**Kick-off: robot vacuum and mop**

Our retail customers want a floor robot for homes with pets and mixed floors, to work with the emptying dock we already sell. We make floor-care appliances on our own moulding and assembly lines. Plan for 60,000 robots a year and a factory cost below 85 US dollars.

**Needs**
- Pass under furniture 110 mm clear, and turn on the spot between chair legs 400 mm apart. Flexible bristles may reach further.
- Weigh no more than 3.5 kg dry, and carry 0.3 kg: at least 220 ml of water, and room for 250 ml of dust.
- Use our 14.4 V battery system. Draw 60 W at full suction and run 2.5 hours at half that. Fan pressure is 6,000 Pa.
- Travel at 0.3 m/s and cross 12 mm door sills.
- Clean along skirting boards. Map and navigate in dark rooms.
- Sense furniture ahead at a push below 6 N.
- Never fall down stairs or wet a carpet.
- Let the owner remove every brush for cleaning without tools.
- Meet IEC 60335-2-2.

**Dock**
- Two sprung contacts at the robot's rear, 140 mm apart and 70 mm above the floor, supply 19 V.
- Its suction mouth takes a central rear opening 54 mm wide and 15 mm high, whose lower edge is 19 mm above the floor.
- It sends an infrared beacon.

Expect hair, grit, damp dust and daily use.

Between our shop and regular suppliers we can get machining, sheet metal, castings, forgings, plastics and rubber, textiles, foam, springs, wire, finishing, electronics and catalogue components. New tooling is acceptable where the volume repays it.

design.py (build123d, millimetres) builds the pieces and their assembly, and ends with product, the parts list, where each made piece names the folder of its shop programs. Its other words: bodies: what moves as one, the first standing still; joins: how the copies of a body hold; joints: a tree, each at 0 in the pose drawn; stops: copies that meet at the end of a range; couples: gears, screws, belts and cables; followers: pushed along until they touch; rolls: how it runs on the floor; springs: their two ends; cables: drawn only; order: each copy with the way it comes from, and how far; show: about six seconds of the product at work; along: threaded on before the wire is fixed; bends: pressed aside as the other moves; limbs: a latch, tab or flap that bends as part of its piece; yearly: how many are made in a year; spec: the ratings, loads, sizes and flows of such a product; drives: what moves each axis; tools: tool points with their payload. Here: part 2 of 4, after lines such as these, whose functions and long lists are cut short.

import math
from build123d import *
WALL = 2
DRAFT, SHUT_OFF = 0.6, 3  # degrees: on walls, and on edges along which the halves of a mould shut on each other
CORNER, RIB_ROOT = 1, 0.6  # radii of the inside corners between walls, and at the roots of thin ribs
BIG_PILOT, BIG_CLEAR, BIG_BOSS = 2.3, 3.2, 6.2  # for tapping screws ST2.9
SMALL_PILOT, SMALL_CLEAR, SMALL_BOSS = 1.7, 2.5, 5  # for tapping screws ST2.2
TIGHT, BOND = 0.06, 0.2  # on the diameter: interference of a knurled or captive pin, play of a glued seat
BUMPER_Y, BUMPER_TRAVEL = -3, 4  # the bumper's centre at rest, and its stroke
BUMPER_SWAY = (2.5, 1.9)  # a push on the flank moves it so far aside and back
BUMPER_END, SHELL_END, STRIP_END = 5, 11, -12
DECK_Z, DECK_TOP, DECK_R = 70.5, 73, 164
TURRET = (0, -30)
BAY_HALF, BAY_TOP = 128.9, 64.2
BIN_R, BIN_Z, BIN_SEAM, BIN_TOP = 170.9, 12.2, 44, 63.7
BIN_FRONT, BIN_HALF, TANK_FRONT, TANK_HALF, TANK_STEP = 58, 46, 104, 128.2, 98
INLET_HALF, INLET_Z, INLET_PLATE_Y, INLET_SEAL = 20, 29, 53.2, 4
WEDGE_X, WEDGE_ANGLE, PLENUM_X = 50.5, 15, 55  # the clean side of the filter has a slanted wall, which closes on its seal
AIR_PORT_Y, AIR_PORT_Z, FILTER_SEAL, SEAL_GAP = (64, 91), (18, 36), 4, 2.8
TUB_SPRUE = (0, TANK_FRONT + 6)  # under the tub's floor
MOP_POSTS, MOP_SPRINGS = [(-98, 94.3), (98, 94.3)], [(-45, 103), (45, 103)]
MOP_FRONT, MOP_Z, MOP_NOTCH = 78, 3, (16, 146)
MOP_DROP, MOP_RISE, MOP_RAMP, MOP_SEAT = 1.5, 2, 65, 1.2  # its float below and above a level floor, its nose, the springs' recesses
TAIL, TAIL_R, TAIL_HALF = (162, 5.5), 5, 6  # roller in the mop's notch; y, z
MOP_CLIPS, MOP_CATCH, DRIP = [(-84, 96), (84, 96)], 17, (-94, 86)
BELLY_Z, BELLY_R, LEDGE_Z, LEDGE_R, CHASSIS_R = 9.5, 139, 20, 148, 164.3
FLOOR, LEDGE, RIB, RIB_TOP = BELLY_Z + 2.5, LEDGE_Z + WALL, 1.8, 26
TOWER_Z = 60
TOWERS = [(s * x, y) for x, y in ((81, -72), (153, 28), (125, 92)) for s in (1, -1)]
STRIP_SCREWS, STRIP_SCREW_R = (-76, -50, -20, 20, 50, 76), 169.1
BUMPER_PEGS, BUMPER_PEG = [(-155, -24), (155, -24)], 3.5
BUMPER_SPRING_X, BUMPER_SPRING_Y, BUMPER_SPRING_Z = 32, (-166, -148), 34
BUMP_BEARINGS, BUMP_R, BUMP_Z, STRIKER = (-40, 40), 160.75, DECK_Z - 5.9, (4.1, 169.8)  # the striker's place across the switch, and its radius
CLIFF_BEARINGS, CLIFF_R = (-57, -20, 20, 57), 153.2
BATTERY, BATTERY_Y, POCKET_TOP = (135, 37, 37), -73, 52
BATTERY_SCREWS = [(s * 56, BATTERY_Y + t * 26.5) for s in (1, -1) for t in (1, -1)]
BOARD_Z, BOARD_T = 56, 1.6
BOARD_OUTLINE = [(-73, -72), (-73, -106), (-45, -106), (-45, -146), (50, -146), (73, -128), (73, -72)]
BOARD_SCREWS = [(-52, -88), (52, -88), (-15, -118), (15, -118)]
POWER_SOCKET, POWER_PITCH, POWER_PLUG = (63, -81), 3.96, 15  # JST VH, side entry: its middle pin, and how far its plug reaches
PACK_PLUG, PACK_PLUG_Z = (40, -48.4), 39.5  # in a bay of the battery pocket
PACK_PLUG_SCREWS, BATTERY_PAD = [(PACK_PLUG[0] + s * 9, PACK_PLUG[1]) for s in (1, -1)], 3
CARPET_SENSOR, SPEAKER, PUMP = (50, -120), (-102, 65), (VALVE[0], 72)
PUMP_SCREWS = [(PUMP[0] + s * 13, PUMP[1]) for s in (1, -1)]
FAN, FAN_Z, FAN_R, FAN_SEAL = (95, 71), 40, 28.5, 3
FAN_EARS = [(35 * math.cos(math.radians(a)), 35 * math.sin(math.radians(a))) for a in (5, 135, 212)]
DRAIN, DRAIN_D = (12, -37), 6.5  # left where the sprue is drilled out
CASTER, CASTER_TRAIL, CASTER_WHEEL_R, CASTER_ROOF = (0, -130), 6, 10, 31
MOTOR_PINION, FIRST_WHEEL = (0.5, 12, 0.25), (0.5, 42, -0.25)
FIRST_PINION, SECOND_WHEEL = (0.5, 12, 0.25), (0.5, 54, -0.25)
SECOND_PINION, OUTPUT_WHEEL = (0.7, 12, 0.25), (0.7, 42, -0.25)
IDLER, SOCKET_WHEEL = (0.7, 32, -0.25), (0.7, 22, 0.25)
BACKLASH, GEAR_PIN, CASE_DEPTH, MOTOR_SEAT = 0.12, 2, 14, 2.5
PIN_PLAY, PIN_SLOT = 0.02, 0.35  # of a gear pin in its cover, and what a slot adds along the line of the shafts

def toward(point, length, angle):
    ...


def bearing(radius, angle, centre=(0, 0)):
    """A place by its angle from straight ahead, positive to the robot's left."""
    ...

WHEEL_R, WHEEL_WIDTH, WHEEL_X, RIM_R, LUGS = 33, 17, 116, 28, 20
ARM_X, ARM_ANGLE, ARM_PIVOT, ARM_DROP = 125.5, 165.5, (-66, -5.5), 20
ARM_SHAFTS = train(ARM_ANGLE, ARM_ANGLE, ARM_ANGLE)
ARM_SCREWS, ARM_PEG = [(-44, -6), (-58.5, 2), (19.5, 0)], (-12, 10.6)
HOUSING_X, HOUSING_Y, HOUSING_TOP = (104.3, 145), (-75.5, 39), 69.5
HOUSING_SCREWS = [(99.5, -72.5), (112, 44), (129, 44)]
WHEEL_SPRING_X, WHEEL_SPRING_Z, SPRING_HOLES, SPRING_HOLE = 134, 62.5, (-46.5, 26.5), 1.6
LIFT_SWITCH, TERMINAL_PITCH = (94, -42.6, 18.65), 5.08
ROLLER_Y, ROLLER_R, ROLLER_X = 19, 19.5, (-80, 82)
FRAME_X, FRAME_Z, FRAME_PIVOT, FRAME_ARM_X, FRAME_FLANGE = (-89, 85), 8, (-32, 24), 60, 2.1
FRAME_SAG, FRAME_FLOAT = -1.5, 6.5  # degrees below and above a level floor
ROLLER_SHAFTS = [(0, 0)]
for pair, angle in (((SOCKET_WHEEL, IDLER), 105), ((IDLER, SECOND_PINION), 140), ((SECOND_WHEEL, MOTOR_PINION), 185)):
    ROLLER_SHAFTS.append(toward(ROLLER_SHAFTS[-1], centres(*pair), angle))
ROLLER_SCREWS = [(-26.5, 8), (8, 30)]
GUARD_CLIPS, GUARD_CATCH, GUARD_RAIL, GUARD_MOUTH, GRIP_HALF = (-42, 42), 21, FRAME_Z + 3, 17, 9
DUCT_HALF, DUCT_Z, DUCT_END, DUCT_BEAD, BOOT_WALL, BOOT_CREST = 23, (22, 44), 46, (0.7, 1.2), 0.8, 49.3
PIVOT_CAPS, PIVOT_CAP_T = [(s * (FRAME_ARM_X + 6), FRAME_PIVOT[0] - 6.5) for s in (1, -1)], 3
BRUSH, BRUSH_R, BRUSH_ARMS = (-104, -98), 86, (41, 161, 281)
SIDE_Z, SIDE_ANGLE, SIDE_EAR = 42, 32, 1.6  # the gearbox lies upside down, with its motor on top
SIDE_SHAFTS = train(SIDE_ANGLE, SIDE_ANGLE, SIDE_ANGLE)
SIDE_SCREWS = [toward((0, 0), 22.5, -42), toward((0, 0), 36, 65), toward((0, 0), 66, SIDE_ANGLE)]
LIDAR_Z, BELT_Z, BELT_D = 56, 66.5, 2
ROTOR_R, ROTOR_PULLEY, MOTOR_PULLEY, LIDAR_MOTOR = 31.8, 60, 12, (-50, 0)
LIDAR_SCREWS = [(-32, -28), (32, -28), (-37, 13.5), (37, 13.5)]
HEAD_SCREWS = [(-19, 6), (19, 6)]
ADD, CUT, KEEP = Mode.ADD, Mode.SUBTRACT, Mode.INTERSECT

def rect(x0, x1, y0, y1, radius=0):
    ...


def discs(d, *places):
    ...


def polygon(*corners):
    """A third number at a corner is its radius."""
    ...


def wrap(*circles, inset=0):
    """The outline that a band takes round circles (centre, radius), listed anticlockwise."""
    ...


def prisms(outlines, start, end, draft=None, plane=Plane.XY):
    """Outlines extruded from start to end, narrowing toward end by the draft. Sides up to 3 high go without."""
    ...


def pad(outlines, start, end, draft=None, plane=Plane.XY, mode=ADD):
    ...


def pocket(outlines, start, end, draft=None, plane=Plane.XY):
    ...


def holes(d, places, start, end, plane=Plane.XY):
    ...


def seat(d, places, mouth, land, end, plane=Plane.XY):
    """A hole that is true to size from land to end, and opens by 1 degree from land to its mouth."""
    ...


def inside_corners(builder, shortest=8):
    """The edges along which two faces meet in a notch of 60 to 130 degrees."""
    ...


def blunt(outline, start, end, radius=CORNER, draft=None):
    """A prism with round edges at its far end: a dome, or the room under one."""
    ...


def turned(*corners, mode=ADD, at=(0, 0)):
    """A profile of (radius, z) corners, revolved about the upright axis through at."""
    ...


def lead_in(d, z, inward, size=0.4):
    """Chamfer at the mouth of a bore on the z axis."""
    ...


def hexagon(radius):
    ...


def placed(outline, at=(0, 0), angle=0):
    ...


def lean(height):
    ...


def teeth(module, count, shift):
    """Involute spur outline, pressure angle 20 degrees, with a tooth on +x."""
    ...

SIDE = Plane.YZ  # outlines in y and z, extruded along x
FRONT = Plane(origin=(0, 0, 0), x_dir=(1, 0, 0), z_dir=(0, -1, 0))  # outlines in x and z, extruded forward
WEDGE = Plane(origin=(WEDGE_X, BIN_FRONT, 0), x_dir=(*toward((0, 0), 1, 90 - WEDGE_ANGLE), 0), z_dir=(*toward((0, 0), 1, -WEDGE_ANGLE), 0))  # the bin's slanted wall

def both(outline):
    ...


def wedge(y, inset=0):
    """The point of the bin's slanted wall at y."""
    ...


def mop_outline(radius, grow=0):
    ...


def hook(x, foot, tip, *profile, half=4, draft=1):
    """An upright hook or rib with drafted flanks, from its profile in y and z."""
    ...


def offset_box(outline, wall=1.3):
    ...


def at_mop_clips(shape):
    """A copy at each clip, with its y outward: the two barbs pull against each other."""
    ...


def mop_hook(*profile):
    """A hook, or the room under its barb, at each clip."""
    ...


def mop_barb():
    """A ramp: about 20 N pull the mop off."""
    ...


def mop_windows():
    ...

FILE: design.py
def make_mop_plate():
    """It floats on two posts, pressed down by two springs between them and a little further back, and hangs on its hooks when the robot is lifted."""
    deck, rim, catch = MOP_Z + WALL, BELLY_Z - MOP_RISE, MOP_CATCH + MOP_DROP
    edge = MOP_FRONT - 2.2
    with BuildPart() as plate:
        pad(mop_outline(169.5), MOP_Z, rim)
        pad(polygon((MOP_RAMP, rim - 0.1), (MOP_RAMP, rim - 0.7), (edge - 0.6, 1), (edge, 1), (edge, MOP_Z), (MOP_FRONT + 6, MOP_Z), (MOP_FRONT + 6, deck - 0.2),
                    (MOP_RAMP + 7.5, deck - 0.2), (MOP_RAMP + 3, rim - 0.1)), -122, 122, 0, SIDE)  # a nose of 30 degrees leads the cloth over sills
        pocket(mop_outline(167.7, -1.8), rim, deck)
        pad(both((mop_outline(169.3, -0.2) - mop_outline(167.7, -1.8)) & rect(101, 130, 98, 180)), rim, LEDGE_Z - MOP_RISE - 0.3)  # side wings
        pad(discs(7, *MOP_POSTS), deck, RIB_TOP)
        fillet(inside_corners(plate).filter_by_position(Axis.Z, deck - 0.3, deck + 0.3), RIB_ROOT)
        feed, spread = rect(DRIP[0] - 3, 2.5, DRIP[1] - 2.5, DRIP[1] + 2.5), rect(-72, 72, DRIP[1] + 3.7, DRIP[1] + 6.7)
        pad([offset_box(feed), offset_box(spread)], deck, rim - 0.2)  # the gutter leads to the middle, and from there to both sides
        pocket([feed, spread, rect(-2.4, 2.4, DRIP[1], DRIP[1] + 5)], rim, deck)
        pad([rect(x - 0.6, x + 0.6, DRIP[1] + 7.3, math.sqrt(168.6**2 - x * x)) for x in (-60, -28, 28, 60)], deck, rim)
        pad(discs(7 - 2 * lean(RIB_TOP - deck), *MOP_POSTS), RIB_TOP, RIB_TOP + 1.2, 35)
        pocket(discs(4, *MOP_POSTS), MOP_Z, RIB_TOP - 1)
        grip = MOP_SPRING[1] - 2 * MOP_SPRING[0] + TIGHT
        pad(discs(grip, *MOP_SPRINGS) - discs(grip - 2.4, *MOP_SPRINGS), deck, deck + 1.8)  # the springs' end coils grip these rings
        holes(1, [(x, DRIP[1] + 5.2) for x in (-69, -30, 30, 69)], MOP_Z, deck)
        add(mop_hook((-1, deck), (0.6, deck), *mop_barb(), (-0.7, catch + 3.2)))
        add(mop_windows(), mode=CUT)
    return plate.part


def mop_cloth_outline():
    with BuildSketch() as cloth:
        add(mop_outline(171.5, 2))
        fillet(cloth.vertices().group_by(Axis.Y)[2], 20)  # where the flanks meet the rear
        fillet(cloth.vertices().group_by(Axis.Y)[-1], 5)  # the mouth of the notch
    return cloth.sketch


def make_mop_cloth():
    with BuildPart() as cloth:
        pad(mop_cloth_outline(), 0, MOP_Z)
    return cloth.part


# Chassis and what stands on it


def mirrored(places):
    return [(s * x, y) for s in (1, -1) for x, y in places]


def side_screws():
    return [(BRUSH[0] + x, BRUSH[1] - y) for x, y in SIDE_SCREWS]


def about(centre, places):
    return [(centre[0] + x, centre[1] + y) for x, y in places]


def battery_cover_outline(grow=0):
    return rect(-75 - grow, 75 + grow, BATTERY_Y - 31 - grow, BATTERY_Y + 31 + grow, 6)


def plug_bay(grow=0):
    x, y = PACK_PLUG
    return rect(x - 10.5 - grow, x + 10.5 + grow, y - 10, y + 5 + grow, 2 + grow)


def duct_plan(inset=0):
    """The fan duct from above: from its mouth beside the bin's slanted wall to the fan's eye."""
    along = [(y - BIN_FRONT) / math.cos(math.radians(WEDGE_ANGLE)) for y in AIR_PORT_Y]
    front, back = (tuple(WEDGE.from_local_coords((u, 0, SEAL_GAP + 3.7)))[:2] for u in (along[0] + 1.5, along[1] - 0.5))
    return wrap((front, 3.5), (FAN, 17), (back, 3.5), inset=inset)


def peg_slot(x, y):
    """A kite: the springs centre the bumper in its front corner, and its rear sides stop it when a switch's lever is flat."""
    aside, back = BUMPER_SWAY
    return wrap(*(((x + u, y + v), BUMPER_PEG / 2 + 0.05) for u, v in ((0, 0), (aside, back), (0, BUMPER_TRAVEL), (-aside, back))))


def bay_floor():
    """The room between the steps on which the tanks' wings lie."""
    return prisms(rect(-TANK_STEP - 0.75, TANK_STEP + 0.75, 90, 200), LEDGE, FLOOR, SHUT_OFF)[0]


def scar_groove():
    """In the bay's floor: the scar of the tub's sprue runs in it as the bin slides."""
    x, y = TUB_SPRUE
    return prisms(rect(x - 3.5, x + 3.5, y - 4, 200, 3), FLOOR, FLOOR - 0.6, 45)[0]


def finger_recess():
    """At the guard's tab; it is open toward the roller."""
    return blunt(rect(-GRIP_HALF - 2.3, GRIP_HALF + 2.3, ROLLER_Y - 46.3, ROLLER_Y - 26, 2.5), BELLY_Z, RIB_TOP - WALL, draft=SHUT_OFF)


def spring_tab():
    """Corners in y and z of a tab that carries a spring of the bumper."""
    y, z = BUMPER_SPRING_Y[1], BUMPER_SPRING_Z
    return (y + 1, z + 2.4), (y - 5, z + 2.4), (y - 7, z + 1), (y - 7, z - 1), (y - 5, z - 2.4), (y + 1, z - 2.4)


def tab_windows():
    """In the ledge, under the tabs of the bumper's springs."""
    return both(rect(BUMPER_SPRING_X - 1.8, BUMPER_SPRING_X + 1.8, BUMPER_SPRING_Y[1] - 8.2, BUMPER_SPRING_Y[1] + 0.9))


def make_chassis():
    (x0, x1), (y0, y1) = HOUSING_X, HOUSING_Y
    half, depth = BATTERY[0] / 2 + 1, BATTERY[1] / 2 + 0.9
    lidar, (px, py) = about(TURRET, LIDAR_SCREWS), FRAME_PIVOT
    with BuildPart() as chassis:
        # Wells, towers and bosses, which end inside the pan's wall
        pad(both(rect(x0 - 0.2, x1 + 0.2, y0 - 0.2, y1 + 0.2, 5)), BELLY_Z, LEDGE)
        pad(discs(58, BRUSH) & discs(2 * 160), BELLY_Z, LEDGE)
        add(blunt(discs(50, CASTER), BELLY_Z, CASTER_ROOF + WALL, 2 * CORNER))
        pad(discs(11.6, *TOWERS[2:]), BELLY_Z, TOWER_Z)
        pad(discs(BIG_BOSS, *mirrored(HOUSING_SCREWS)), BELLY_Z, LEDGE)
        pad(discs(BIG_BOSS, side_screws()[2]), BELLY_Z, SIDE_Z - 16)
        pad(discs(BIG_BOSS + 0.6, *about(FAN, FAN_EARS)), BELLY_Z, FAN_Z)
        pad(discs(10.6, *MOP_POSTS), BELLY_Z, RIB_TOP)
        pad(rect(-GRIP_HALF - 4, GRIP_HALF + 4, ROLLER_Y - 48, ROLLER_Y - 30.5, 1), BELLY_Z, RIB_TOP)  # over the finger recess
        pad(both(rect(BUMPER_SPRING_X - 0.9, BUMPER_SPRING_X + 0.9, BUMPER_SPRING_Y[1] + 1, BUMPER_SPRING_Y[1] + 8)), BELLY_Z, BUMPER_SPRING_Z + 2)
        ribs = [rect(-56, 56, -12.9, -12.9 + RIB), rect(64, 106, -109, -109 + RIB), *(rect(x - RIB / 2, x + RIB / 2, -53, -12) for x in (-24, 0, 24))]
        pad(ribs + [rect(x - RIB / 2, x + RIB / 2, -math.sqrt(151**2 - x * x), -93) for x in (-40, 38, 64)], BELLY_Z, RIB_TOP)
        wall = polygon((-50.4, 55.3), (-27, 55.3), (-27, 57.7), (-48, 57.7), (-48, 103.4), (-62.5, 103.4), (-62.5, 101), (-50.4, 101))
        wing = polygon((73.5, 101), (131.2, 101), (131.2, 105), (128.8, 107), (128.8, 103.4), (73.5, 103.4))
        pad([wall, wing.mirror(Plane.YZ), wing + rect(65, 74, 101, 103.4), rect(27, 49, 55.3, 57.7)], BELLY_Z, BAY_TOP)  # the bin's bay
        pad(rect(-37, 37, 55.3, 57.7), BELLY_Z, FLOOR + 4)
        turned((0, 5), (180, 5), (180, LEDGE_Z + 1), (LEDGE_R - 0.4, LEDGE_Z + 1), (BELLY_R - 1, BELLY_Z + 1), (0, BELLY_Z + 1), mode=CUT)

        # The pan
        turned((0, BELLY_Z), (BELLY_R, BELLY_Z, 4), (LEDGE_R, LEDGE_Z, 2 * CORNER), (CHASSIS_R, LEDGE_Z), (CHASSIS_R, LEDGE),
               (LEDGE_R - 0.9, LEDGE), (BELLY_R - 0.9, FLOOR, 2), (0, FLOOR))
        pad((discs(2 * 168.7) - discs(2 * 160)) & rect(-180, 180, SHELL_END + 1, 180), LEDGE_Z, LEDGE)
        pad(rect(-TANK_STEP - 2.4, TANK_STEP + 2.4, 101.6, 180) & discs(2 * 170.6), LEDGE, BELLY_Z)  # the floor runs on under the bin
        flush = lean(LEDGE - BELLY_Z)
        bay = rect(-140, 140, 103.4 - flush, 180) + [rect(a - flush, b + flush, 99, 105) for a, b in ((-48, 65), (-73.5, -62.5))]
        add(prisms(bay, LEDGE, FLOOR)[0] & bay_floor(), mode=CUT)

        # Front wall, battery pocket, and the posts of board, lidar, switches, pump and roller frame; then all roots are rounded
        pad((discs(2 * CHASSIS_R) - discs(2 * CHASSIS_R - 4.6)) & rect(-180, 180, -180, 20) - rect(-42, 42, -180, 0), LEDGE, DECK_Z)
        pad(battery_cover_outline(1.8), FLOOR, FLOOR + WALL)
        add(blunt(rect(-half - WALL, half + WALL, BATTERY_Y - depth - WALL, BATTERY_Y + depth + WALL, 4), FLOOR, POCKET_TOP, 2.5))
        pad(plug_bay(WALL), FLOOR, PACK_PLUG_Z - 3.5)
        pad(discs(9, *lidar[2:]), FLOOR, 44)
        pad(discs(SMALL_BOSS, *lidar[:2], *BOARD_SCREWS[:2]), POCKET_TOP, BOARD_Z)
        pad(discs(SMALL_BOSS + 0.4, *BOARD_SCREWS[2:]), CASTER_ROOF + WALL, BOARD_Z)
        pad(discs(8, CASTER), CASTER_ROOF + WALL, CASTER_ROOF + 13)
        x, y, z = LIFT_SWITCH
        pad(both(rect(x - 8.2, x + 8.2, y - 4.6, y + 4.6, 1)), FLOOR, z + 1.4)
        pad(discs(SMALL_BOSS, *PUMP_SCREWS), FLOOR, FLOOR + 6)
        pad(discs(3.6, DRIP), FLOOR, FLOOR + 7)
        (x, y), r, cheek = PIVOT_CAPS[0], BIG_BOSS / 2, FRAME_ARM_X + 1.9
        post = polygon((cheek, y - r, 3), (x + r, y - r, 3), (x + r, y + r, 3), (cheek + 2.4, y + r, CORNER), (cheek + 2.4, px + 5, 0.5), (cheek, px + 5, 0.5))
        pad(both(post), FLOOR, py + 2.4)
        fillet(inside_corners(chassis), RIB_ROOT)
        holes(10.2, mirrored([(x1 - 5, y0 + 5)]), LEDGE, LEDGE + 1)  # the wheel housings stand close to the front wall
        for tower in TOWERS[:2]:
            turned((0, FLOOR - 1), (7, FLOOR - 1), (7, FLOOR), (5.8, FLOOR, RIB_ROOT), (5.8 - lean(TOWER_Z - FLOOR), TOWER_Z), (0, TOWER_Z), at=tower)
        aim = math.degrees(math.atan2(BRUSH[1] - TOWERS[1][1], BRUSH[0] - TOWERS[1][0]))
        pad(placed(rect(4, 7, -3.6, 3.6), TOWERS[1], aim), FLOOR, LEDGE)  # ties this tower to the brush's well

        # Guides in the bay, and the tail roller's lugs
        add(scar_groove(), mode=CUT)
        pad(both(polygon((27, 51.2), (31, 51.2), (31, 56.5), (29.1, 56.5), (29.1, INLET_PLATE_Y - 0.05), (27, INLET_PLATE_Y - 0.05))), FLOOR, FLOOR + 12)  # grooves for the inlet plate
        pad(duct_plan(WALL + 0.1) - duct_plan(WALL + 1.3), FLOOR, FLOOR + 1.2)  # locates the fan duct for welding
        guard = (MOP_RAMP - 10.5, BELLY_Z + 0.1), (MOP_RAMP - 2.5, 5), (MOP_RAMP - 1, 5), (MOP_RAMP - 0.8, BELLY_Z + 0.1)
        add([hook(x, BELLY_Z + 0.1, 5, *guard, half=1) for x in (-80, -25, 25, 80)])  # ramps ahead of the mop's nose
        y, z = TAIL
        lug = (y - 16, BELLY_Z + 0.1), (y - 3, z - 3), (y + 2, z - 3), (y + 4.5, BELLY_Z + 0.1)
        add([hook(s * (TAIL_HALF + 2.2), BELLY_Z + 0.1, z - 3, *lug, half=1.7) for s in (1, -1)])
        fillet(inside_corners(chassis, 15).filter_by_position(Axis.Y, y - 16, y).filter_by_position(Axis.Z, z, BELLY_Z + 0.1), RIB_ROOT)
        pocket(rect(-TAIL_HALF - 0.4, TAIL_HALF + 0.4, y - TAIL_R, y + TAIL_R), BELLY_Z - RIB_ROOT, FLOOR, 0)
        holes(CASTER_PIN[0] - TIGHT, [TAIL], -15, 15, SIDE)

        # Seats and openings for the bumper and the cliff sensors
        pocket([placed(rect(-9, 9, -170, -155), angle=a) for a in BUMP_BEARINGS], DECK_Z, BUMP_Z)
        pad([placed(rect(x - 1.8, x + 1.8, -CHASSIS_R + 1, 2.2 - BUMP_R), angle=a) for a in BUMP_BEARINGS for x in (-3.25, 3.25)], LEDGE, BUMP_Z)
        pad(discs(2 + TIGHT, *(toward(bearing(BUMP_R, a), x, a) for a in BUMP_BEARINGS for x in (-3.25, 3.25))), BUMP_Z, DECK_Z - 0.5, 0)  # the deck keeps the bump switches on these pegs
        for relief, top, foot in ((4, DECK_Z, LEDGE), (1.7, LEDGE, LEDGE_Z)):  # room for the bumper's last bosses as it sways
            pocket([placed(rect(-6.5, 6.5, -170, relief - CHASSIS_R), angle=a) for a in (STRIP_SCREWS[0], STRIP_SCREWS[-1])], top, foot)
        for x in (-BUMPER_SPRING_X, BUMPER_SPRING_X):
            y = BUMPER_SPRING_Y[1]
            pad(rect(x - 4, x + 4, y - lean(BUMPER_SPRING_Z - LEDGE), y + 2.2), LEDGE, BUMPER_SPRING_Z + 4)
            pad(polygon(*spring_tab()), x - 0.8, x + 0.8, 0, SIDE)
        pocket(tab_windows(), LEDGE_Z, BUMPER_SPRING_Z - 2.4, SHUT_OFF)
        pocket([peg_slot(*peg) for peg in BUMPER_PEGS], LEDGE_Z, LEDGE)
        pocket([placed(rect(-5, 5, -CLIFF_R - 2.5, -CLIFF_R + 2.5, 1), angle=a) for a in CLIFF_BEARINGS], LEDGE_Z, LEDGE)

        # Small bosses, and seats on the floor
        pad(discs(SMALL_BOSS, *PACK_PLUG_SCREWS), PACK_PLUG_Z - 3.5, PACK_PLUG_Z)
        pad(discs(SMALL_BOSS, *BATTERY_SCREWS), FLOOR + WALL, FLOOR + 7)
        pad(discs(SMALL_BOSS, *lidar[2:]), 44, LIDAR_Z)
        pad(discs(BIG_BOSS, *side_screws()[:2]), LEDGE, SIDE_Z - 16)
        pocket(both(rect(FRAME_ARM_X, FRAME_ARM_X + 6, px - 2.35, px + 2.35)), py + 2.4, py - 2.3)
        x, y, z = LIFT_SWITCH
        pocket(both(rect(x - 6.5, x + 6.5, y - 3, y + 3)), z + 1.4, z - 1.5)
        pocket(both(rect(x - 5.8, x + 5.8, y - 2.4, y + 2.4) + rect(x - 1.5, x + 1.5, y - 6, y)), z + 1.4, FLOOR)
        pad([discs(17.5, CARPET_SENSOR), discs(31.4, SPEAKER) - discs(28.2, SPEAKER)], FLOOR, BELLY_Z + 5)
        pad(discs(29, SPEAKER) - discs(24, SPEAKER), FLOOR, FLOOR + 1)
        pad(at_mop_clips(rect(-4, 4, 0.7, 2.5)), FLOOR, MOP_CATCH)

        # Openings from below
        pocket(both(rect(x0 + WALL, x1 - WALL, y0 + WALL, y1 - WALL, 3)), BELLY_Z - 1, LEDGE)
        add(blunt(discs(54, BRUSH), BELLY_Z - 1, LEDGE_Z), mode=CUT)
        pad(discs(5.8, mirrored(HOUSING_SCREWS)[3]), LEDGE_Z, FLOOR + 0.3)  # this boss reaches into the brush's well
        add(blunt(discs(46, CASTER), BELLY_Z - 1, CASTER_ROOF), mode=CUT)
        pocket(discs(7.6, *TOWERS), BELLY_Z - 1, TOWER_Z - WALL)
        pocket(discs(5, *lidar[2:]), BELLY_Z - 1, 42)
        pocket(discs(3.6, *about(FAN, FAN_EARS)), BELLY_Z - 1, FAN_Z - 12.5)
        pocket(battery_cover_outline(), BELLY_Z, FLOOR)
        add(blunt(rect(-half, half, BATTERY_Y - depth, BATTERY_Y + depth, 2), FLOOR, POCKET_TOP - WALL, 0.8), mode=CUT)
        pocket([rect(FRAME_X[0] - 11, FRAME_X[1] + 17, ROLLER_Y - 29, ROLLER_Y + 30, 3), *at_mop_clips(rect(-4.3, 4.3, -2.2, 0.65))], BELLY_Z, FLOOR + RIB_ROOT, 0)
        holes(4.15, [CASTER], CASTER_ROOF, CASTER_ROOF + 13)
        pocket(discs(4.8, CASTER), CASTER_ROOF, CASTER_ROOF + 0.8, 25)  # leads the stem's ring in
        holes(14, [BRUSH, CARPET_SENSOR], BELLY_Z, LEDGE)
        pocket(plug_bay(), FLOOR, PACK_PLUG_Z - 3.5 - WALL)
        pocket(placed(rect(-5.2, 5.2, -2.7, 2.7), PACK_PLUG), PACK_PLUG_Z - 6, PACK_PLUG_Z - 3.5)
        holes(2.6, [SPEAKER, *(toward(SPEAKER, r, a) for r, step in ((4.6, 60), (9.2, 30)) for a in range(0, 360, step))], BELLY_Z, FLOOR)
        holes(1.5, [DRIP], BELLY_Z, FLOOR + 7)
        holes(DRAIN_D, [DRAIN], BELLY_Z, FLOOR)
        pocket(discs(7.25, *MOP_POSTS), BELLY_Z, RIB_TOP)
        holes(MOP_SPRING[1] + 2, MOP_SPRINGS, BELLY_Z, BELLY_Z + MOP_SEAT)
        add(finger_recess(), mode=CUT)
        holes(BIG_CLEAR, TOWERS, TOWER_Z - WALL - 1, TOWER_Z)

        # Pilot holes
        holes(BIG_PILOT, mirrored(HOUSING_SCREWS), LEDGE, FLOOR + 1.6)
        holes(BIG_PILOT, side_screws(), SIDE_Z - 16, FLOOR + 3)
        holes(BIG_PILOT, about(FAN, FAN_EARS), FAN_Z, FAN_Z - 11)
        holes(BIG_PILOT, PIVOT_CAPS, py + 2.4, FLOOR)
        holes(SMALL_PILOT, lidar[:2] + BOARD_SCREWS[:2], BOARD_Z, POCKET_TOP - WALL - 1)
        holes(SMALL_PILOT, lidar[2:], LIDAR_Z, 41)
        holes(SMALL_PILOT, BOARD_SCREWS[2:], BOARD_Z, BOARD_Z - 7)
        holes(SMALL_PILOT, PACK_PLUG_SCREWS, PACK_PLUG_Z, PACK_PLUG_Z - 6)
        holes(SMALL_PILOT, BATTERY_SCREWS + PUMP_SCREWS, FLOOR, FLOOR + 7)
    return chassis.part


def make_battery_cover():
    with BuildPart() as cover:
        pad(battery_cover_outline(-0.3), BELLY_Z, FLOOR)
        pocket(placed(battery_pad_outline(0.3), (0, BATTERY_Y)), FLOOR, FLOOR - 1)
        holes(SMALL_CLEAR, BATTERY_SCREWS, BELLY_Z, FLOOR)
        holes(4.6, BATTERY_SCREWS, BELLY_Z, BELLY_Z + 1.2)
    return cover.part


def battery_pad_outline(grow=0):
    return rect(-45 - grow, 45 + grow, -9 - grow, 9 + grow, 3)


def make_battery_pad():
    with BuildPart() as cushion:
        pad(battery_pad_outline(), 0, BATTERY_PAD)
    return cushion.part


def duct_mouth():
    return rect(AIR_PORT_Y[0] - 0.7, AIR_PORT_Y[1] - 2, AIR_PORT_Z[0], AIR_PORT_Z[1] - 0.3, 2)

def make_fan_duct():
    """Its flange carries the whole width of the seal."""
    foot = [tuple(WEDGE.from_local_coords((u, 0, SEAL_GAP + v)))[:2] for u, v in ((2, -0.15), (38.4, -0.15), (38.4, WALL), (2, WALL))]
    with BuildPart() as duct:
        pad(polygon(*foot), FLOOR, AIR_PORT_Z[1] + FILTER_SEAL + 0.3)
        pad(duct_plan(), FLOOR, FAN_Z - 2)
        pocket(duct_plan(WALL), FLOOR, FAN_Z - 4)
        pocket(duct_mouth(), WEDGE_X, wedge(TANK_FRONT)[0] + 3, 0, SIDE)
        holes(24, [FAN], FAN_Z - 4, FAN_Z - 2)
    return duct.part


def filter_seal_outline():
    """In the plane of the bin's slanted wall."""
    u0, u1 = ((y - BIN_FRONT) / math.cos(math.radians(WEDGE_ANGLE)) for y in AIR_PORT_Y)
    z0, z1 = AIR_PORT_Z
    return rect(u0 - FILTER_SEAL, u1 + FILTER_SEAL, z0 - FILTER_SEAL, z1 + FILTER_SEAL, 2) - rect(u0, u1, z0, z1, 1.5)


def make_filter_seal():
    with BuildPart() as seal:
        pad(filter_seal_outline(), 0, FILTER_SEAL, 0)
    return seal.part


def fan_seal_outline():
    return discs(33) - discs(24)


def make_fan_seal():
    with BuildPart() as seal:
        pad(fan_seal_outline(), 0, FAN_SEAL)
    return seal.part


def make_exhaust_duct():
    """Along z from its collar on the fan's nozzle."""
    with BuildPart() as duct:
        for grow, mode in ((1.5, ADD), (0, CUT)):
            half = 9 + BOND / 2 + grow
            collar, mouth = rect(-half, half, -half, half, 1 + grow), rect(-half - 0.4, half + 4, -half - 2, half + 8, 1 + grow)
            pad(collar, 0, 3, mode=mode)
            loft([collar.moved(Location((0, 0, 3))).face(), mouth.moved(Location((0, 0, 26))).face()], ruled=True, mode=mode)
    return duct.part


def make_main_board():
    with BuildPart() as board:
        pad(polygon(*((*corner, 1.5) for corner in BOARD_OUTLINE)), 0, BOARD_T)
        holes(SMALL_CLEAR, BOARD_SCREWS, 0, BOARD_T)
        holes(1.7, about(POWER_SOCKET, [(k * POWER_PITCH, 0) for k in (-1, 0, 1)]), 0, BOARD_T)
    return board.part


# Caster


def make_caster_fork():
    well = CASTER_TRAIL - CASTER_WHEEL_R - 0.9, CASTER_TRAIL + CASTER_WHEEL_R + 0.9
    with BuildPart() as fork:
        pad(rect(-9.2, 9.2, well[0] - WALL, well[1] + 8, 3), 6.5, 23)
        pad(rect(-20, 20, CASTER_TRAIL - 3, CASTER_TRAIL + 3), 6.5, CASTER_WHEEL_R + 3)  # round the axle
        turned((10, 4), (26, 4), (26, 23), (21.3, 23), (21.1, 18.2), (10, 6.5), mode=CUT)
        turned((0, 5.5), (10.5, 5.5, 5), (22.1, 17.8), (22.3, 23), (20.3, 23), (20.1, 18.6), (9.7, 7.5, 3), (0, 7.5))  # its slope meets any sill that passes under the bumper
        pad(discs(8), 23, CASTER_ROOF - 0.1)
        pocket(rect(-7.25, 7.25, *well, 1), 5, 21)
        seat(4 - TIGHT, [(0, 0)], CASTER_ROOF, 27, 20)
        lead_in(4, CASTER_ROOF - 0.1, -1)
        for s in (1, -1):
            seat(3 - TIGHT, [(CASTER_TRAIL, CASTER_WHEEL_R)], s * 25, s * 10, 0, SIDE)
    return fork.part


def make_caster_wheel():
    r = CASTER_WHEEL_R
    side = [(1.57, 4), (1.63, 6.7), (3.1, 6.7), (3.2, 1), (r - 2.2, 1), (r - 2, 6.5), (r - 0.7, 6.5), (r - 0.05, 2.5)]
    with BuildPart() as wheel:
        turned(*side, (r, 0), *((x, -z) for x, z in side[::-1]))
    return wheel.part


def make_tail_roller():
    """It stands 0.5 over the floor, and takes the tail when the robot starts with a full tank and no mop."""
    side = [(1.57, 3), (1.63, TAIL_HALF), (TAIL_R - 1, TAIL_HALF), (TAIL_R - 0.1, TAIL_HALF - 1.5)]
    with BuildPart() as roller:
        turned(*side, (TAIL_R, 0), *((x, -z) for x, z in side[::-1]))
    return roller.part


# The O-ring 3.2 x 0.7 in the stem's groove is a detent and seals nothing: it stands free over the chassis boss, and 7 N pull the caster out
STEM = [(0, 0), (1.6, 0), (2, 0.4), (2, 22), (1.6, 22), (1.6, 23), (2, 23), (2, 24.2), (1.7, 24.5), (0, 24.5)]
PIVOT_PIN, CASTER_PIN, HINGE_PIN = (4, 40, (38.1, 39.6)), (3, 20, (17.4, 19.6)), (2, 10, (2.6, 6.6))  # diameter, length, knurl
ROLLER_PIN, ROLLER_PIN_KNURL = [(0, 0), (1.7, 0), (2, 0.3), (2, 17.8), (3, 17.8), (3, 18.6), (2.7, 18.9), (0, 18.9)], (0.5, 4.5)  # its head keeps the bearing cap on


def pin_profile(sizes):
    d, length, _ = sizes
    return [(0, 0), (d / 2 - 0.3, 0), (d / 2, 0.3), (d / 2, length - 0.3), (d / 2 - 0.3, length), (0, length)]


def knurled_pin(sizes):
    with BuildPart() as pin:
        turned(*pin_profile(sizes))
    return pin.part


def make_pivot_pin():
    return knurled_pin(PIVOT_PIN)


def make_caster_pin():
    return knurled_pin(CASTER_PIN)


def make_hinge_pin():
    return knurled_pin(HINGE_PIN)


def make_roller_pin():
    with BuildPart() as pin:
        turned(*ROLLER_PIN)
    return pin.part


def make_caster_stem():
    with BuildPart() as stem:
        turned(*STEM)
    return stem.part


# Gears. Their z is that of the gear case: its floor is 0 to 2, its cover lies on CASE_DEPTH


def make_pinion(bore):
    with BuildPart() as pinion:
        pad(teeth(*MOTOR_PINION), 2.6, 8, 0)
        holes(bore - TIGHT, [(0, 0)], 2, 9)
    return pinion.part


def make_motor_pinion():
    return make_pinion(2.3)


def make_brush_pinion():
    return make_pinion(2)


def make_first_gear():
    with BuildPart() as gear:
        pad(teeth(*FIRST_WHEEL), 3.2, 6.8, 0)
        pocket(discs(16) - discs(4.8), 3.2, 4.8, 3)
        pad(discs(4.8), 3.2, 2.6, 3)
        pad(teeth(*FIRST_PINION), 6.8, 13.4, 0)
        seat(GEAR_PIN + 0.1, [(0, 0)], 2, 5.8, 14)
    return gear.part


def make_second_gear():
    with BuildPart() as gear:
        pad(teeth(*SECOND_WHEEL), 9.4, 13, 0)
        pocket(discs(22) - discs(5), 13, 11.4)
        pad(discs(4.6), 13, 13.4)
        pad(teeth(*SECOND_PINION), 2.6, 9.4, 0)
        holes(GEAR_PIN + 0.1, [(0, 0)], 2, 14)
    return gear.part


def webbed_wheel(gear, z0, z1, hub):
    """A toothed rim on a web 2 thick."""
    inside = gear[0] * (gear[1] - 2.5 + 2 * gear[2]) - 4
    pad(teeth(*gear), z0, z1, 0)
    for face, web in ((z0, (z0 + z1) / 2 - 1), (z1, (z0 + z1) / 2 + 1)):
        pocket(discs(inside) - discs(hub), face, web)


def make_wheel_gear():
    with BuildPart() as gear:
        webbed_wheel(OUTPUT_WHEEL, 3, 8.8, 9.6)
        pad(discs(9.6), 2.6, 3)
        holes(6 - TIGHT, [(0, 0)], 2, 10)
        lead_in(6, 8.8, -1)
    return gear.part


def make_brush_gear():
    end = SIDE_Z - 11.5
    with BuildPart() as gear:
        webbed_wheel(OUTPUT_WHEEL, 3, 8.8, 9)
        pad(discs(9), 3, 2.6)
        pad(discs(7), 2.6, 0)
        pad(discs(9), 8.8, 13.4)
        pad(discs(8.1), 13.4, end - 5.2)
        pad(hexagon(4), end - 5.2, end)
        pocket(discs(4.4), 0, end - 7.5)
        holes(SMALL_PILOT, [(0, 0)], end, end - 8)
    return gear.part


def make_idler_gear():
    with BuildPart() as gear:
        webbed_wheel(IDLER, 7.2, 13, 5)
        pad(discs(4.6), 13, 13.4)
        holes(GEAR_PIN + 0.1, [(0, 0)], 7, 14)
    return gear.part


DRIVE_HALF, DRIVE_TAPER = 3.1, 2  # the roller's square end, which seats in its socket


def make_socket_gear():
    with BuildPart() as gear:
        pad(teeth(*SOCKET_WHEEL), 7.2, 13, 0)
        pad(discs(11), 7.2, -1.5)
        pocket(discs(10.4) - discs(4), 13, 9.2)
        pad(discs(3.9), 13, 16)
        pocket(rect(-DRIVE_HALF - 0.07, DRIVE_HALF + 0.07, -DRIVE_HALF - 0.07, DRIVE_HALF + 0.07), -1.5, 7.2, DRIVE_TAPER)
    return gear.part


def gear_case(circles, shafts, boss, pitch, clear, angle, clamped=MOTOR_SEAT, corner=CORNER):
    """A tray with thrust rings and holes for the gear pins, and the seat of the motor at the last shaft."""
    pad(wrap(*circles), CASE_DEPTH, 0)
    add(blunt(wrap(*circles, inset=WALL), CASE_DEPTH, WALL, corner), mode=CUT)
    pad(discs(4.6, *shafts[1:-1]), WALL, 2.5)
    holes(GEAR_PIN - 0.02, shafts[1:-1], 1, 3)
    holes(boss + 0.1, shafts[-1:], 0, WALL)
    pad(discs(clear + 2.2, *motor_screws(shafts, pitch, angle)), 1, clamped)
    holes(clear, motor_screws(shafts, pitch, angle), 0, clamped)


def gear_cover(circles, shafts, screws):
    pad(wrap(*circles), CASE_DEPTH, CASE_DEPTH + WALL)
    pad(discs(4.6, *shafts[1:-1]), CASE_DEPTH, CASE_DEPTH - 0.3)
    holes(GEAR_PIN + PIN_PLAY, shafts[1:-1], CASE_DEPTH - 1, CASE_DEPTH + 1.3)  # carry the far ends of the gear pins
    if screws:
        holes(SMALL_CLEAR, screws, CASE_DEPTH, CASE_DEPTH + WALL)
        holes(4.5, screws, CASE_DEPTH + 1, CASE_DEPTH + WALL)


def motor_screws(shafts, pitch, angle):
    return [toward(shafts[-1], s * pitch / 2, angle + 90) for s in (1, -1)]


# Wheel modules
ARM_OUTLINE = [(ARM_SCREWS[2], 4.2), ((0, 0), 18.2), (ARM_SHAFTS[3], 13), (ARM_PIVOT, 4.6), ((0, -0.01), 18.2)]
SPRING_EYE = SPRING_HOLES[0], WHEEL_SPRING_Z - WHEEL_R


def make_left_arm():
    (x, y), middle = SPRING_EYE, WHEEL_SPRING_X - ARM_X
    with BuildPart() as arm:
        gear_case(ARM_OUTLINE, ARM_SHAFTS, 10, 16, 2.8, ARM_ANGLE)
        pad(discs(SMALL_BOSS, *ARM_SCREWS) + discs(8, ARM_PIVOT), WALL, CASE_DEPTH)
        pad(discs(8, ARM_PIVOT), 0, HOUSING_X[0] + 2.4 - ARM_X)
        pad(discs(14), 0, -6)
        fillet(inside_corners(arm).filter_by_position(Axis.Z, -0.1, 0.1).sort_by(SortBy.LENGTH)[-1], CORNER)  # the bush's boss carries the wheel
        pad(discs(9.6), WALL, 2.5)
        pad(rect(x - 7.1, x - 3.5, y - 6.2, y + 3.5), CASE_DEPTH, 0)  # horn for the spring
        pad(rect(x - 5.5, x + 2.5, y - 2, y + 2, 1), middle - 1, middle + 1)
        holes(SPRING_HOLE, [SPRING_EYE], middle - 1, middle + 1)
        seat(10 - TIGHT, [(0, 0)], -6, -3, 0)
        lead_in(10, -6, 1)
        pocket(discs(6.6), 3, 0, 2)
        seat(4.12, [ARM_PIVOT], -20, -15, -12)
        seat(4.12, [ARM_PIVOT], CASE_DEPTH, -12, -13)
        pocket(discs(SMALL_PILOT + 0.05, *ARM_SCREWS), CASE_DEPTH, WALL)
    return arm.part


def make_left_arm_cover():
    outside = CASE_DEPTH + WALL
    with BuildPart() as cover:
        gear_cover(ARM_OUTLINE, ARM_SHAFTS, ARM_SCREWS)
        pad(discs(8), CASE_DEPTH, 9.1)
        pad(discs(8, ARM_PIVOT), outside, HOUSING_X[1] - 2.4 - ARM_X)
        pad(discs(4.4, ARM_PEG), outside, HOUSING_X[1] - 0.4 - ARM_X, 0)  # meets the stops at both ends of the swing
        slot = (toward(ARM_SHAFTS[2], s * PIN_SLOT / 2, ARM_ANGLE) for s in (1, -1))  # one pin locates the cover, and the other only clocks it
        pocket(wrap(*((end, (GEAR_PIN + PIN_PLAY) / 2) for end in slot)), CASE_DEPTH - 1, CASE_DEPTH + 1.3)
        holes(4.1, [(0, 0)], 9, outside)
        lead_in(4.1, 9.1, 1)
        holes(4.12, [ARM_PIVOT], CASE_DEPTH, outside + 2)
    return cover.part


PIVOT = ARM_PIVOT[0], WHEEL_R + ARM_PIVOT[1]


def wheel_room():
    (x0, x1), (y0, y1) = HOUSING_X, HOUSING_Y
    return blunt(rect(x0 + WALL, x1 - WALL, y0 + WALL, y1 - WALL, 3), LEDGE, HOUSING_TOP - WALL)


def make_left_housing():
    (x0, x1), (y0, y1), y, z = HOUSING_X, HOUSING_Y, SPRING_HOLES[1] + 3.5, WHEEL_SPRING_Z
    with BuildPart() as housing:
        add(blunt(rect(x0, x1, y0, y1, 5), LEDGE, HOUSING_TOP, 2 * CORNER))
        pad([wrap((p, 3.8), ((max(p[0], x0 + 3), min(p[1], y1 - 3)), 3.8)) for p in HOUSING_SCREWS], LEDGE, LEDGE + WALL)
        add(wheel_room(), mode=CUT)
        pocket(rect(x0 - 1, x0 + 4, -61.9, -27.5), LEDGE, 60)  # the motor swings here
        pocket(rect(x1 - 4, x1 + 1, ARM_PEG[0] - 2.9, ARM_PEG[0] + 5.4), LEDGE, WHEEL_R + ARM_PEG[1] + 2.2)
        pocket(rect(WHEEL_SPRING_X - 9, WHEEL_SPRING_X + 7, -60, y1 - WALL - lean(z + 1 - LEDGE)), HOUSING_TOP - WALL - CORNER, HOUSING_TOP)
        pad(rect(WHEEL_SPRING_X - 4, WHEEL_SPRING_X + 4, y, y1 - 1.5) + rect(WHEEL_SPRING_X - 2, WHEEL_SPRING_X + 2, y - 6, y + 2, 1), z - 1, z + 1)  # spring anchor
        pad(rect(WHEEL_SPRING_X - 4, WHEEL_SPRING_X + 4, y, y + 2), z + 1, z + 3.5)
        holes(SPRING_HOLE, [(WHEEL_SPRING_X, SPRING_HOLES[1])], z - 1, z + 1)
        holes(BIG_CLEAR, HOUSING_SCREWS, LEDGE, LEDGE + WALL)
        holes(4 - TIGHT, [PIVOT], x0 - 1, x1 + 1, SIDE)
    return housing.part


def make_right_arm():
    return mirror(make_left_arm(), Plane.XZ)


def make_right_arm_cover():
    return mirror(make_left_arm_cover(), Plane.XZ)


def make_right_housing():
    return mirror(make_left_housing(), Plane.YZ)


AXLE = [(0, -18), (2.2, -18), (2.5, -17.7), (2.5, -8), (2.98, -7.5), (2.98, 2.6), (3, 2.6),
        (3, 8.5), (2.7, 8.8), (1.98, 8.8), (1.98, 15.7), (1.68, 16), (0, 16)]


def make_wheel_axle():
    """Knurled where hub and gear sit."""
    with BuildPart() as axle:
        turned(*AXLE)
    return axle.part


def rim_profile():
    half = WHEEL_WIDTH / 2
    return [(RIM_R - 0.3, -half), (RIM_R, 0), (RIM_R - 0.3, half)]


def make_wheel_hub():
    """Its boss keeps the bush in the arm."""
    half = WHEEL_WIDTH / 2
    with BuildPart() as hub:
        turned(*rim_profile(), (RIM_R - 1.9, half), (RIM_R - 2.1, WALL - half, CORNER), (4.6, WALL - half, CORNER), (4.5, 3.1),
               (3.2, 3.1), (3.1, -2.4), (2.5 - TIGHT / 2, -3), (2.5 - TIGHT / 2, -half))
        pad([placed(rect(4, RIM_R - 1.5, -0.6, 0.6), angle=a) for a in range(0, 360, 60)], WALL - half, -1)
        fillet(inside_corners(hub), RIB_ROOT)
    return hub.part


def make_tyre():
    """Two staggered rows of lugs."""
    step = 360 / LUGS
    with BuildPart() as tyre:
        for side, turn in ((1, 0), (-1, step / 2)):
            tread = discs(2 * WHEEL_R) - [placed(polygon((WHEEL_R - 1.8, -1.6), (WHEEL_R + 1, -2.4), (WHEEL_R + 1, 2.4), (WHEEL_R - 1.8, 1.6)),
                                                 angle=turn + (k + 0.5) * step) for k in range(LUGS)]
            pad(tread, 0, side * WHEEL_WIDTH / 2, 1)
        turned((0, -WHEEL_WIDTH / 2), *rim_profile(), (0, WHEEL_WIDTH / 2), mode=CUT)
    return tyre.part


# Roller unit
ROLLER_OUTLINE = [((0, 0), 11.2), (ROLLER_SCREWS[1], 4.4), (ROLLER_SHAFTS[2], 16.4), (ROLLER_SHAFTS[3], 13), (ROLLER_SCREWS[0], 4.4)]
ROLLER_LENGTH, CORE_R, CORE_BORE = ROLLER_X[1] - ROLLER_X[0] - 4, 11, 14
STRIP_FOOT, STRIP_WEB, STRIP_PLAY = (8.45, 9.65, 1.9), 1, 0.15  # the T of a blade or bristle row: radii and half width; half its web; play in the core
SQUEEGEE_X = ROLLER_X[0] + 1.5, ROLLER_X[1] - 1.5


def roller_screws():
    return about((ROLLER_Y, ROLLER_R), ROLLER_SCREWS)


def tunnel(radius, x0, x1):
    with BuildPart() as solid:
        foot = radius + 0.15
        pad(wrap(((ROLLER_Y, ROLLER_R), radius), ((ROLLER_Y, 0), foot + 0.1)), x0 - 1, x1 + 1, 0, SIDE)
        pad(rect(x0, x1, -20, 60), FRAME_Z, 60, mode=KEEP)
    return solid.part


def brush_room():
    room = tunnel(21, FRAME_X[0] + WALL, FRAME_X[1] - WALL).solid()
    ends = room.edges().filter_by(lambda e: abs(e.center().X) > 50 and e.center().Z > FRAME_Z + 1)
    return room.fillet(CORNER, ends)


def cap_seat():
    """A notch for the bearing cap, in the frame's end wall."""
    return prisms(rect(FRAME_X[0] - 1.2, FRAME_X[0] + 4, ROLLER_Y - 7.75, ROLLER_Y + 7.75), FRAME_Z, ROLLER_R + 7.05, SHUT_OFF)[0]


def frame_arm():
    """Corners in y and z; the first four are its underside. Its tail meets the chassis at the top of the float."""
    (py, pz), float_ = FRAME_PIVOT, math.radians(FRAME_FLOAT)
    tail = pz + (FLOOR + WALL - pz + 14 * math.sin(float_)) / math.cos(float_)
    return (py - 14, tail), (py - 10, tail), (py - 6, 17), (0, 14), (2, 24), (-13, 24), (py, 29.5, 4), (py - 13.8, 24, 3)


def frame_rest():
    """The height of two tabs, which rest on the chassis when the floor falls away."""
    (py, pz), sag = FRAME_PIVOT, math.radians(FRAME_SAG)
    return pz + (FLOOR - pz - (ROLLER_Y + 32.5 - py) * math.sin(sag)) / math.cos(sag)


def duct_outline(inset=0):
    return rect(inset - DUCT_HALF, DUCT_HALF - inset, DUCT_Z[0] + inset, DUCT_Z[1] - inset)


def make_roller_frame():
    (x0, x1), arm, rest = FRAME_X, frame_arm(), frame_rest()
    with BuildPart() as frame:
        add(tunnel(23, x0, x1 + 1))
        add(frame_flange())
        pad(rect(-DUCT_HALF, DUCT_HALF, ROLLER_Y, DUCT_END + 1), *DUCT_Z)
        fillet(inside_corners(frame).filter_by(GeomType.ELLIPSE), RIB_ROOT)
        add([hook(s * FRAME_ARM_X, arm[0][1], 31, *arm, half=1.6, draft=DRAFT) for s in (1, -1)])
        pad(rect(-DUCT_HALF - DUCT_BEAD[0], DUCT_HALF + DUCT_BEAD[0], DUCT_END - DUCT_BEAD[1], DUCT_END + 1), DUCT_Z[0], DUCT_Z[1] + DUCT_BEAD[0])  # bead for the boot
        pad([rect(x - 5, x + 5, ROLLER_Y - 25.5, ROLLER_Y + 25.5) for x in GUARD_CLIPS], GUARD_CATCH - 2, GUARD_CATCH)
        pad(both(rect(51, 57, ROLLER_Y + 22, ROLLER_Y + 32.5, 1)), rest, rest + 2.5)
        for s in (1, -1):
            pad(discs(4.4, FRAME_PIVOT), s * (FRAME_ARM_X + 1), s * (FRAME_ARM_X + 5.8), 0, SIDE)
        add([brush_room(), cap_seat()], mode=CUT)
        pocket(rect(x1, x1 + 5, -30, 60), 0, 70, 0)
        pocket(rect(-40, 40, DUCT_END, DUCT_END + 5), DUCT_Z[0] - 1, 50, 0)
        pocket(duct_outline(WALL), -DUCT_END, -ROLLER_Y - 5, plane=FRONT)
        holes(11.8, [(ROLLER_Y, ROLLER_R)], x1, x1 - 3, SIDE)
        holes(SMALL_CLEAR, roller_screws(), x1, x1 - 3, SIDE)
    return frame.part


def frame_flange():
    """Carries the gearbox."""
    with BuildPart() as flange:
        pad(polygon((-12.2, 22), (-12.2, 30), (22, 54), (31.5, 54), (41, 26), (38, 22)), FRAME_X[1] - 4, FRAME_X[1] + 1, 0, SIDE)
        pad(rect(FRAME_X[1] - FRAME_FLANGE, FRAME_X[1] + 2, -30, 60), 22, 55, mode=KEEP)
    return flange.part


def guard_hooks(*profile):
    """A hook, or the room under its barb, at each clip. The profile's corners are so far out from the roller's axis, and so high."""
    return [hook(x, FRAME_Z - WALL, max(z for _, z in profile), *((ROLLER_Y + s * out, z) for out, z in profile), half=4.4, draft=SHUT_OFF) for x in GUARD_CLIPS for s in (1, -1)]


def guard_barb():
    """A ramp: about 30 N pull one side of the guard off."""
    return (26.1, GUARD_CATCH + 3), (24.75, GUARD_CATCH + 0.9), (24.75, GUARD_CATCH + 0.55), (25.6, GUARD_CATCH - 0.05), (25.72, GUARD_RAIL)


def guard_tab():
    """Corners in y and z; the first two are its underside."""
    edge, rail = ROLLER_Y - 28.4, GUARD_RAIL
    return (edge, rail - 1.3), (edge - 4.6, rail + 3.3), (edge - 4.6, rail + 4.3), (edge - 3.1, rail + 4.3), (edge + 1.2, rail), (edge + 1.2, rail - 1.3)


def guard_windows():
    return guard_hooks((23.5, FRAME_Z - WALL), (24.4, GUARD_CATCH + 0.55), *guard_barb()[2:], (25.8, FRAME_Z - WALL))


def make_roller_guard():
    """A rail along each long edge carries the hooks and leads over sills. It is pulled off by the tab in front."""
    (x0, x1), rail = FRAME_X, GUARD_RAIL
    with BuildPart() as guard:
        outline = rect(x0 - 5.4, x1 + 1.2, ROLLER_Y - 28.4, ROLLER_Y + 28.4, 3.2)
        pad(outline, rail - 1.3, FRAME_Z - WALL, 31)
        pad(outline, rail - 1.3, rail)
        pocket(rect(x0 - 6, x1 + 2, ROLLER_Y - 25.6, ROLLER_Y + 25.6), rail, FRAME_Z)
        pocket(rect(ROLLER_X[0] - 0.5, ROLLER_X[1] + 0.5, ROLLER_Y - GUARD_MOUTH, ROLLER_Y + GUARD_MOUTH, 2), FRAME_Z - WALL, FRAME_Z)
        pad(rect(x0 - 4.2, x0 - 2.5, ROLLER_Y - 6, ROLLER_Y + 6), FRAME_Z, ROLLER_R)  # hold the bearing cap in its seat
        pad(rect(x0 - 0.2, x0 + 1.8, ROLLER_Y - 6.8, ROLLER_Y + 6.8), FRAME_Z, ROLLER_R - 7.05)
        pad(polygon(*guard_tab()), -GRIP_HALF, GRIP_HALF, 0, SIDE)
        add(guard_hooks((27, rail), (26.75, GUARD_CATCH + 3), *guard_barb()))
        add(guard_windows(), mode=CUT)
    return guard.part


def squeegee_outline():
    """A channel that grips the rear edge of the guard's mouth, and a lip that ramps up from the floor. y and z, from under the roller's axis."""
    edge, low = GUARD_MOUTH, FRAME_Z - WALL
    return polygon((10.6, 0.1), (11.4, 0.1), (edge + 0.6, low - 1), (edge + 6, low - 1), (edge + 6, low), (edge, low), (edge, FRAME_Z),
                   (edge + 3.6, FRAME_Z), (edge + 3.6, FRAME_Z + 1.6), (edge - 0.4, FRAME_Z + 0.8), (edge - 0.9, low - 0.4), (10.6, 0.6))


def make_squeegee():
    with BuildPart() as lip:
        pad(squeegee_outline(), 0, SQUEEGEE_X[1] - SQUEEGEE_X[0], 0)
    return lip.part


def make_pivot_cap():
    with BuildPart() as cap:
        pad(rect(-4.1, 4.1, -4, 10.2, 1), 0, PIVOT_CAP_T)
        holes(BIG_CLEAR, [(0, 0)], 0, PIVOT_CAP_T)
    return cap.part


def make_roller_case():
    with BuildPart() as case:
        gear_case(ROLLER_OUTLINE, ROLLER_SHAFTS, 10, 16, 2.8, 185)
        pad(discs(SMALL_BOSS + 0.8, *ROLLER_SCREWS), WALL, CASE_DEPTH)
        pad([discs(14.6), discs(3.2, *(toward(ROLLER_SHAFTS[1], 9.2, a) for a in (-15, 55)))], WALL, 7.1)  # journal, and rests for the idler
        pocket(discs(11.15), 7.2, 0)
        for mouth in (0, CASE_DEPTH):
            pocket(discs(SMALL_PILOT + 0.05, *ROLLER_SCREWS), mouth, CASE_DEPTH / 2)
    return case.part


def make_roller_case_cover():
    with BuildPart() as cover:
        gear_cover(ROLLER_OUTLINE, ROLLER_SHAFTS, ROLLER_SCREWS)
        pad(discs(13), CASE_DEPTH, CASE_DEPTH - 0.7)
        holes(4.05, [(0, 0)], CASE_DEPTH - 1, CASE_DEPTH + WALL)
    return cover.part


def strip_foot(play=0):
    inner, outer, half = STRIP_FOOT
    return rect(inner - play, outer + play, -half - play, half + play) + rect(inner, CORE_R + 0.5, -STRIP_WEB - play, STRIP_WEB + play)


def core_outline():
    """Six T-slots. The strips are drawn in dry by their feet, and the flanges of the two plugs shut them in."""
    return discs(2 * CORE_R) - discs(CORE_BORE) - [placed(strip_foot(STRIP_PLAY), angle=a) for a in range(0, 360, 60)]


def make_roller_core():
    with BuildPart() as core:
        pad(core_outline(), 0, ROLLER_LENGTH, 0)
    return core.part


def blade_outline():
    root, tip = CORE_R + 0.5, ROLLER_R - 0.1
    return strip_foot() + polygon((root, -STRIP_WEB), (tip, -0.6), (tip, 0.6), (root, STRIP_WEB))


def make_roller_blade():
    with BuildPart() as blade:
        pad(blade_outline(), 0, ROLLER_LENGTH, 0)
    return blade.part


def make_drive_plug():
    r = CORE_BORE / 2 - 0.03
    with BuildPart() as plug:
        turned((0, 0), (r - 1.7, 0), (r - 1.6, -8), (r - 0.5, -8), (r - 0.08, -7.5), (r, 0), (13, 0), (13, 2), (0, 2))
        pad(rect(-DRIVE_HALF, DRIVE_HALF, -DRIVE_HALF, DRIVE_HALF), 2, 9, DRIVE_TAPER)
        pocket(discs(3), 0, 7.4)
    return plug.part


def make_idle_plug():
    r = CORE_BORE / 2 - 0.03
    with BuildPart() as plug:
        turned((2 - TIGHT / 2, -6), (3.5, -6), (3.6, 0), (r - 1.7, 0), (r - 1.6, -8), (r - 0.5, -8),
               (r - 0.08, -7.5), (r, 0), (13, 0), (13, 2), (2.04, 2), (2 - TIGHT / 2, -1.5))
    return plug.part


def make_bearing_cap():
    with BuildPart() as cap:
        turned((2.06, 0), (3.6, 0), (3.75, 7.6), (5.25, 7.6), (5.4, 0), (6.88, 0), (7.06, 10.8), (3.35, 10.8), (3.3, 8.9), (2.14, 8.9), (2.06, 5))
    return cap.part


def make_suction_boot():
    """A bellows of 40 Shore A. Its collar hooks behind the bead of the frame's duct and its neck is bonded in the inlet plate,
    so the fold takes the roller's float. Its floor is a ramp up to the bin's sill."""
    lip, fold = (DUCT_HALF - 0.4, DUCT_Z[0] + 0.3, DUCT_Z[1] - 0.3), (DUCT_HALF + 4, DUCT_Z[0] + 0.5, DUCT_Z[1] + 6.5)  # half width, floor, roof
    collar, neck, bead = (lip[0] + DUCT_BEAD[0], lip[1], lip[2] + DUCT_BEAD[0]), (INLET_HALF, INLET_Z, BIN_SEAM), DUCT_END - DUCT_BEAD[1]
    start, crest, plate, end = DUCT_END - 3.5, BOOT_CREST, INLET_PLATE_Y - 1.1, INLET_PLATE_Y + WALL
    inside = (start, lip), (bead - 0.4, lip), (bead - 0.1, collar), (DUCT_END + 0.5, collar), (crest, fold), (plate, neck), (end, neck)
    outside = (start, collar), (DUCT_END, collar), (crest - 0.55, fold), (crest + 0.55, fold), (plate + 0.55, neck), (end, neck)
    with BuildPart() as boot:
        for rows, wall, mode in ((outside, BOOT_WALL, ADD), (inside, 0, CUT)):
            loft([rect(-x - wall, x + wall, low - wall, high + wall, 0.3 + wall).moved(FRONT.offset(-y).location).face() for y, (x, low, high) in rows], ruled=True, mode=mode)
    return boot.part


def inlet_outline(grow=0):
    return rect(-INLET_HALF - grow, INLET_HALF + grow, INLET_Z - grow, BIN_SEAM + grow, 0.3 + grow)


def make_inlet_plate():
    """The front wall of the bin's bay. It holds the neck of the bellows, and the seal that the bin closes on. x and z are its own x and y."""
    with BuildPart() as plate:
        pad(rect(-29, 29, FLOOR, BIN_SEAM + 6, 1) - inlet_outline(BOOT_WALL), 0, WALL)
        pocket(polygon((FLOOR, 0), (FLOOR + RIB_ROOT, 0), (FLOOR, RIB_ROOT)), -29, 29, 0, SIDE)  # clears the root of the sill behind it
    return plate.part


def inlet_seal_outline():
    return inlet_outline(4) - inlet_outline()


def make_inlet_seal():
    with BuildPart() as seal:
        pad(inlet_seal_outline(), 0, INLET_SEAL, 0)
    return seal.part


# Side brush gearbox
SIDE_OUTLINE = [((0, 0), 18.2), (SIDE_SHAFTS[3], 13.4)]


def side_ears():
    return [wrap((p, 3.6), (toward(p, 3, angle), 3.6)) for p, angle in zip(SIDE_SCREWS, (138, SIDE_ANGLE - 90, SIDE_ANGLE + 180))]


def make_side_case():
    with BuildPart() as case:
        gear_case(SIDE_OUTLINE, SIDE_SHAFTS, 6, 17, 2.3, SIDE_ANGLE, WALL, 0.8)  # the corner's radius ends at the screws' heads
        pad([ear - wrap(*SIDE_OUTLINE, inset=1) for ear in side_ears()], CASE_DEPTH, CASE_DEPTH - SIDE_EAR)
        pad(discs(10.4), WALL, 2.5)
        holes(7.15, [(0, 0)], 0, 3)
        holes(BIG_CLEAR, SIDE_SCREWS, CASE_DEPTH - WALL, CASE_DEPTH)
    return case.part


def make_side_plate():
    with BuildPart() as plate:
        gear_cover(SIDE_OUTLINE, SIDE_SHAFTS, [])
        pad(side_ears(), CASE_DEPTH, CASE_DEPTH + WALL)
        pad(discs(9.8), CASE_DEPTH, CASE_DEPTH - 0.3)
        pad(discs(12), CASE_DEPTH + WALL, SIDE_Z - LEDGE_Z)
        pocket(discs(8.25), CASE_DEPTH - 0.3, SIDE_Z - LEDGE_Z)
        holes(BIG_CLEAR, SIDE_SCREWS, CASE_DEPTH, CASE_DEPTH + WALL)
    return plate.part


# Lidar, round the turret's axis


def make_lidar_base():
    a, b, c, d = LIDAR_SCREWS
    with BuildPart() as base:
        pad(wrap((b, 4.2), (d, 4.2), ((0, 0), 24), (c, 4.2), (LIDAR_MOTOR, 13.5), (a, 4.2)), LIDAR_Z, LIDAR_Z + WALL)
        pad(discs(41.2), LIDAR_Z, LIDAR_Z + 7)
        pad(discs(40), LIDAR_Z, LIDAR_Z - WALL)
        fillet(inside_corners(base), CORNER)
        seat(37 + BOND, [(0, 0)], LIDAR_Z + 7, LIDAR_Z + 2.9, LIDAR_Z)  # bearing 6805, bonded
        lead_in(37.3, LIDAR_Z + 7, -1)
        pocket(discs(34.4), LIDAR_Z, LIDAR_Z - WALL, 2)
        holes(6.1, [LIDAR_MOTOR], LIDAR_Z, LIDAR_Z + WALL)
        holes(2.3, motor_screws([LIDAR_MOTOR], 17, 0), LIDAR_Z, LIDAR_Z + WALL)
        holes(SMALL_CLEAR, LIDAR_SCREWS, LIDAR_Z, LIDAR_Z + WALL)
    return base.part


DRUM_R, GROOVE = (ROTOR_PULLEY - BELT_D) / 2, (BELT_Z - 1.1, BELT_Z + 1.1)


def make_lidar_platter():
    """The belt runs on its drum, between its flange and the hood's rim."""
    spigot, disc, top = 12.5 - BOND / 2, LIDAR_Z + 7.7, GROOVE[1] + 2.8
    with BuildPart() as platter:
        turned((10.6, LIDAR_Z), (spigot - 0.4, LIDAR_Z), (spigot - 0.06, LIDAR_Z + 0.4), (spigot, LIDAR_Z + 4.1),
               (spigot, LIDAR_Z + 7, 0.3), (14.2, LIDAR_Z + 7), (14.3, disc, RIB_ROOT), (ROTOR_R, disc),
               (ROTOR_R, GROOVE[0]), (DRUM_R + 0.04, GROOVE[0], BELT_D / 2 - 0.1), (DRUM_R, GROOVE[1]), (DRUM_R, top - 0.4),
               (DRUM_R - 0.4, top), (DRUM_R - 1.7, top), (DRUM_R - 1.8, GROOVE[0], CORNER), (10.4, GROOVE[0]))
        pad(discs(SMALL_BOSS, *HEAD_SCREWS), GROOVE[0], 72)
        fillet(inside_corners(platter).filter_by_position(Axis.Z, *GROOVE), RIB_ROOT)
        pocket(discs(SMALL_PILOT + 0.05, *HEAD_SCREWS), 72, GROOVE[0])
    return platter.part
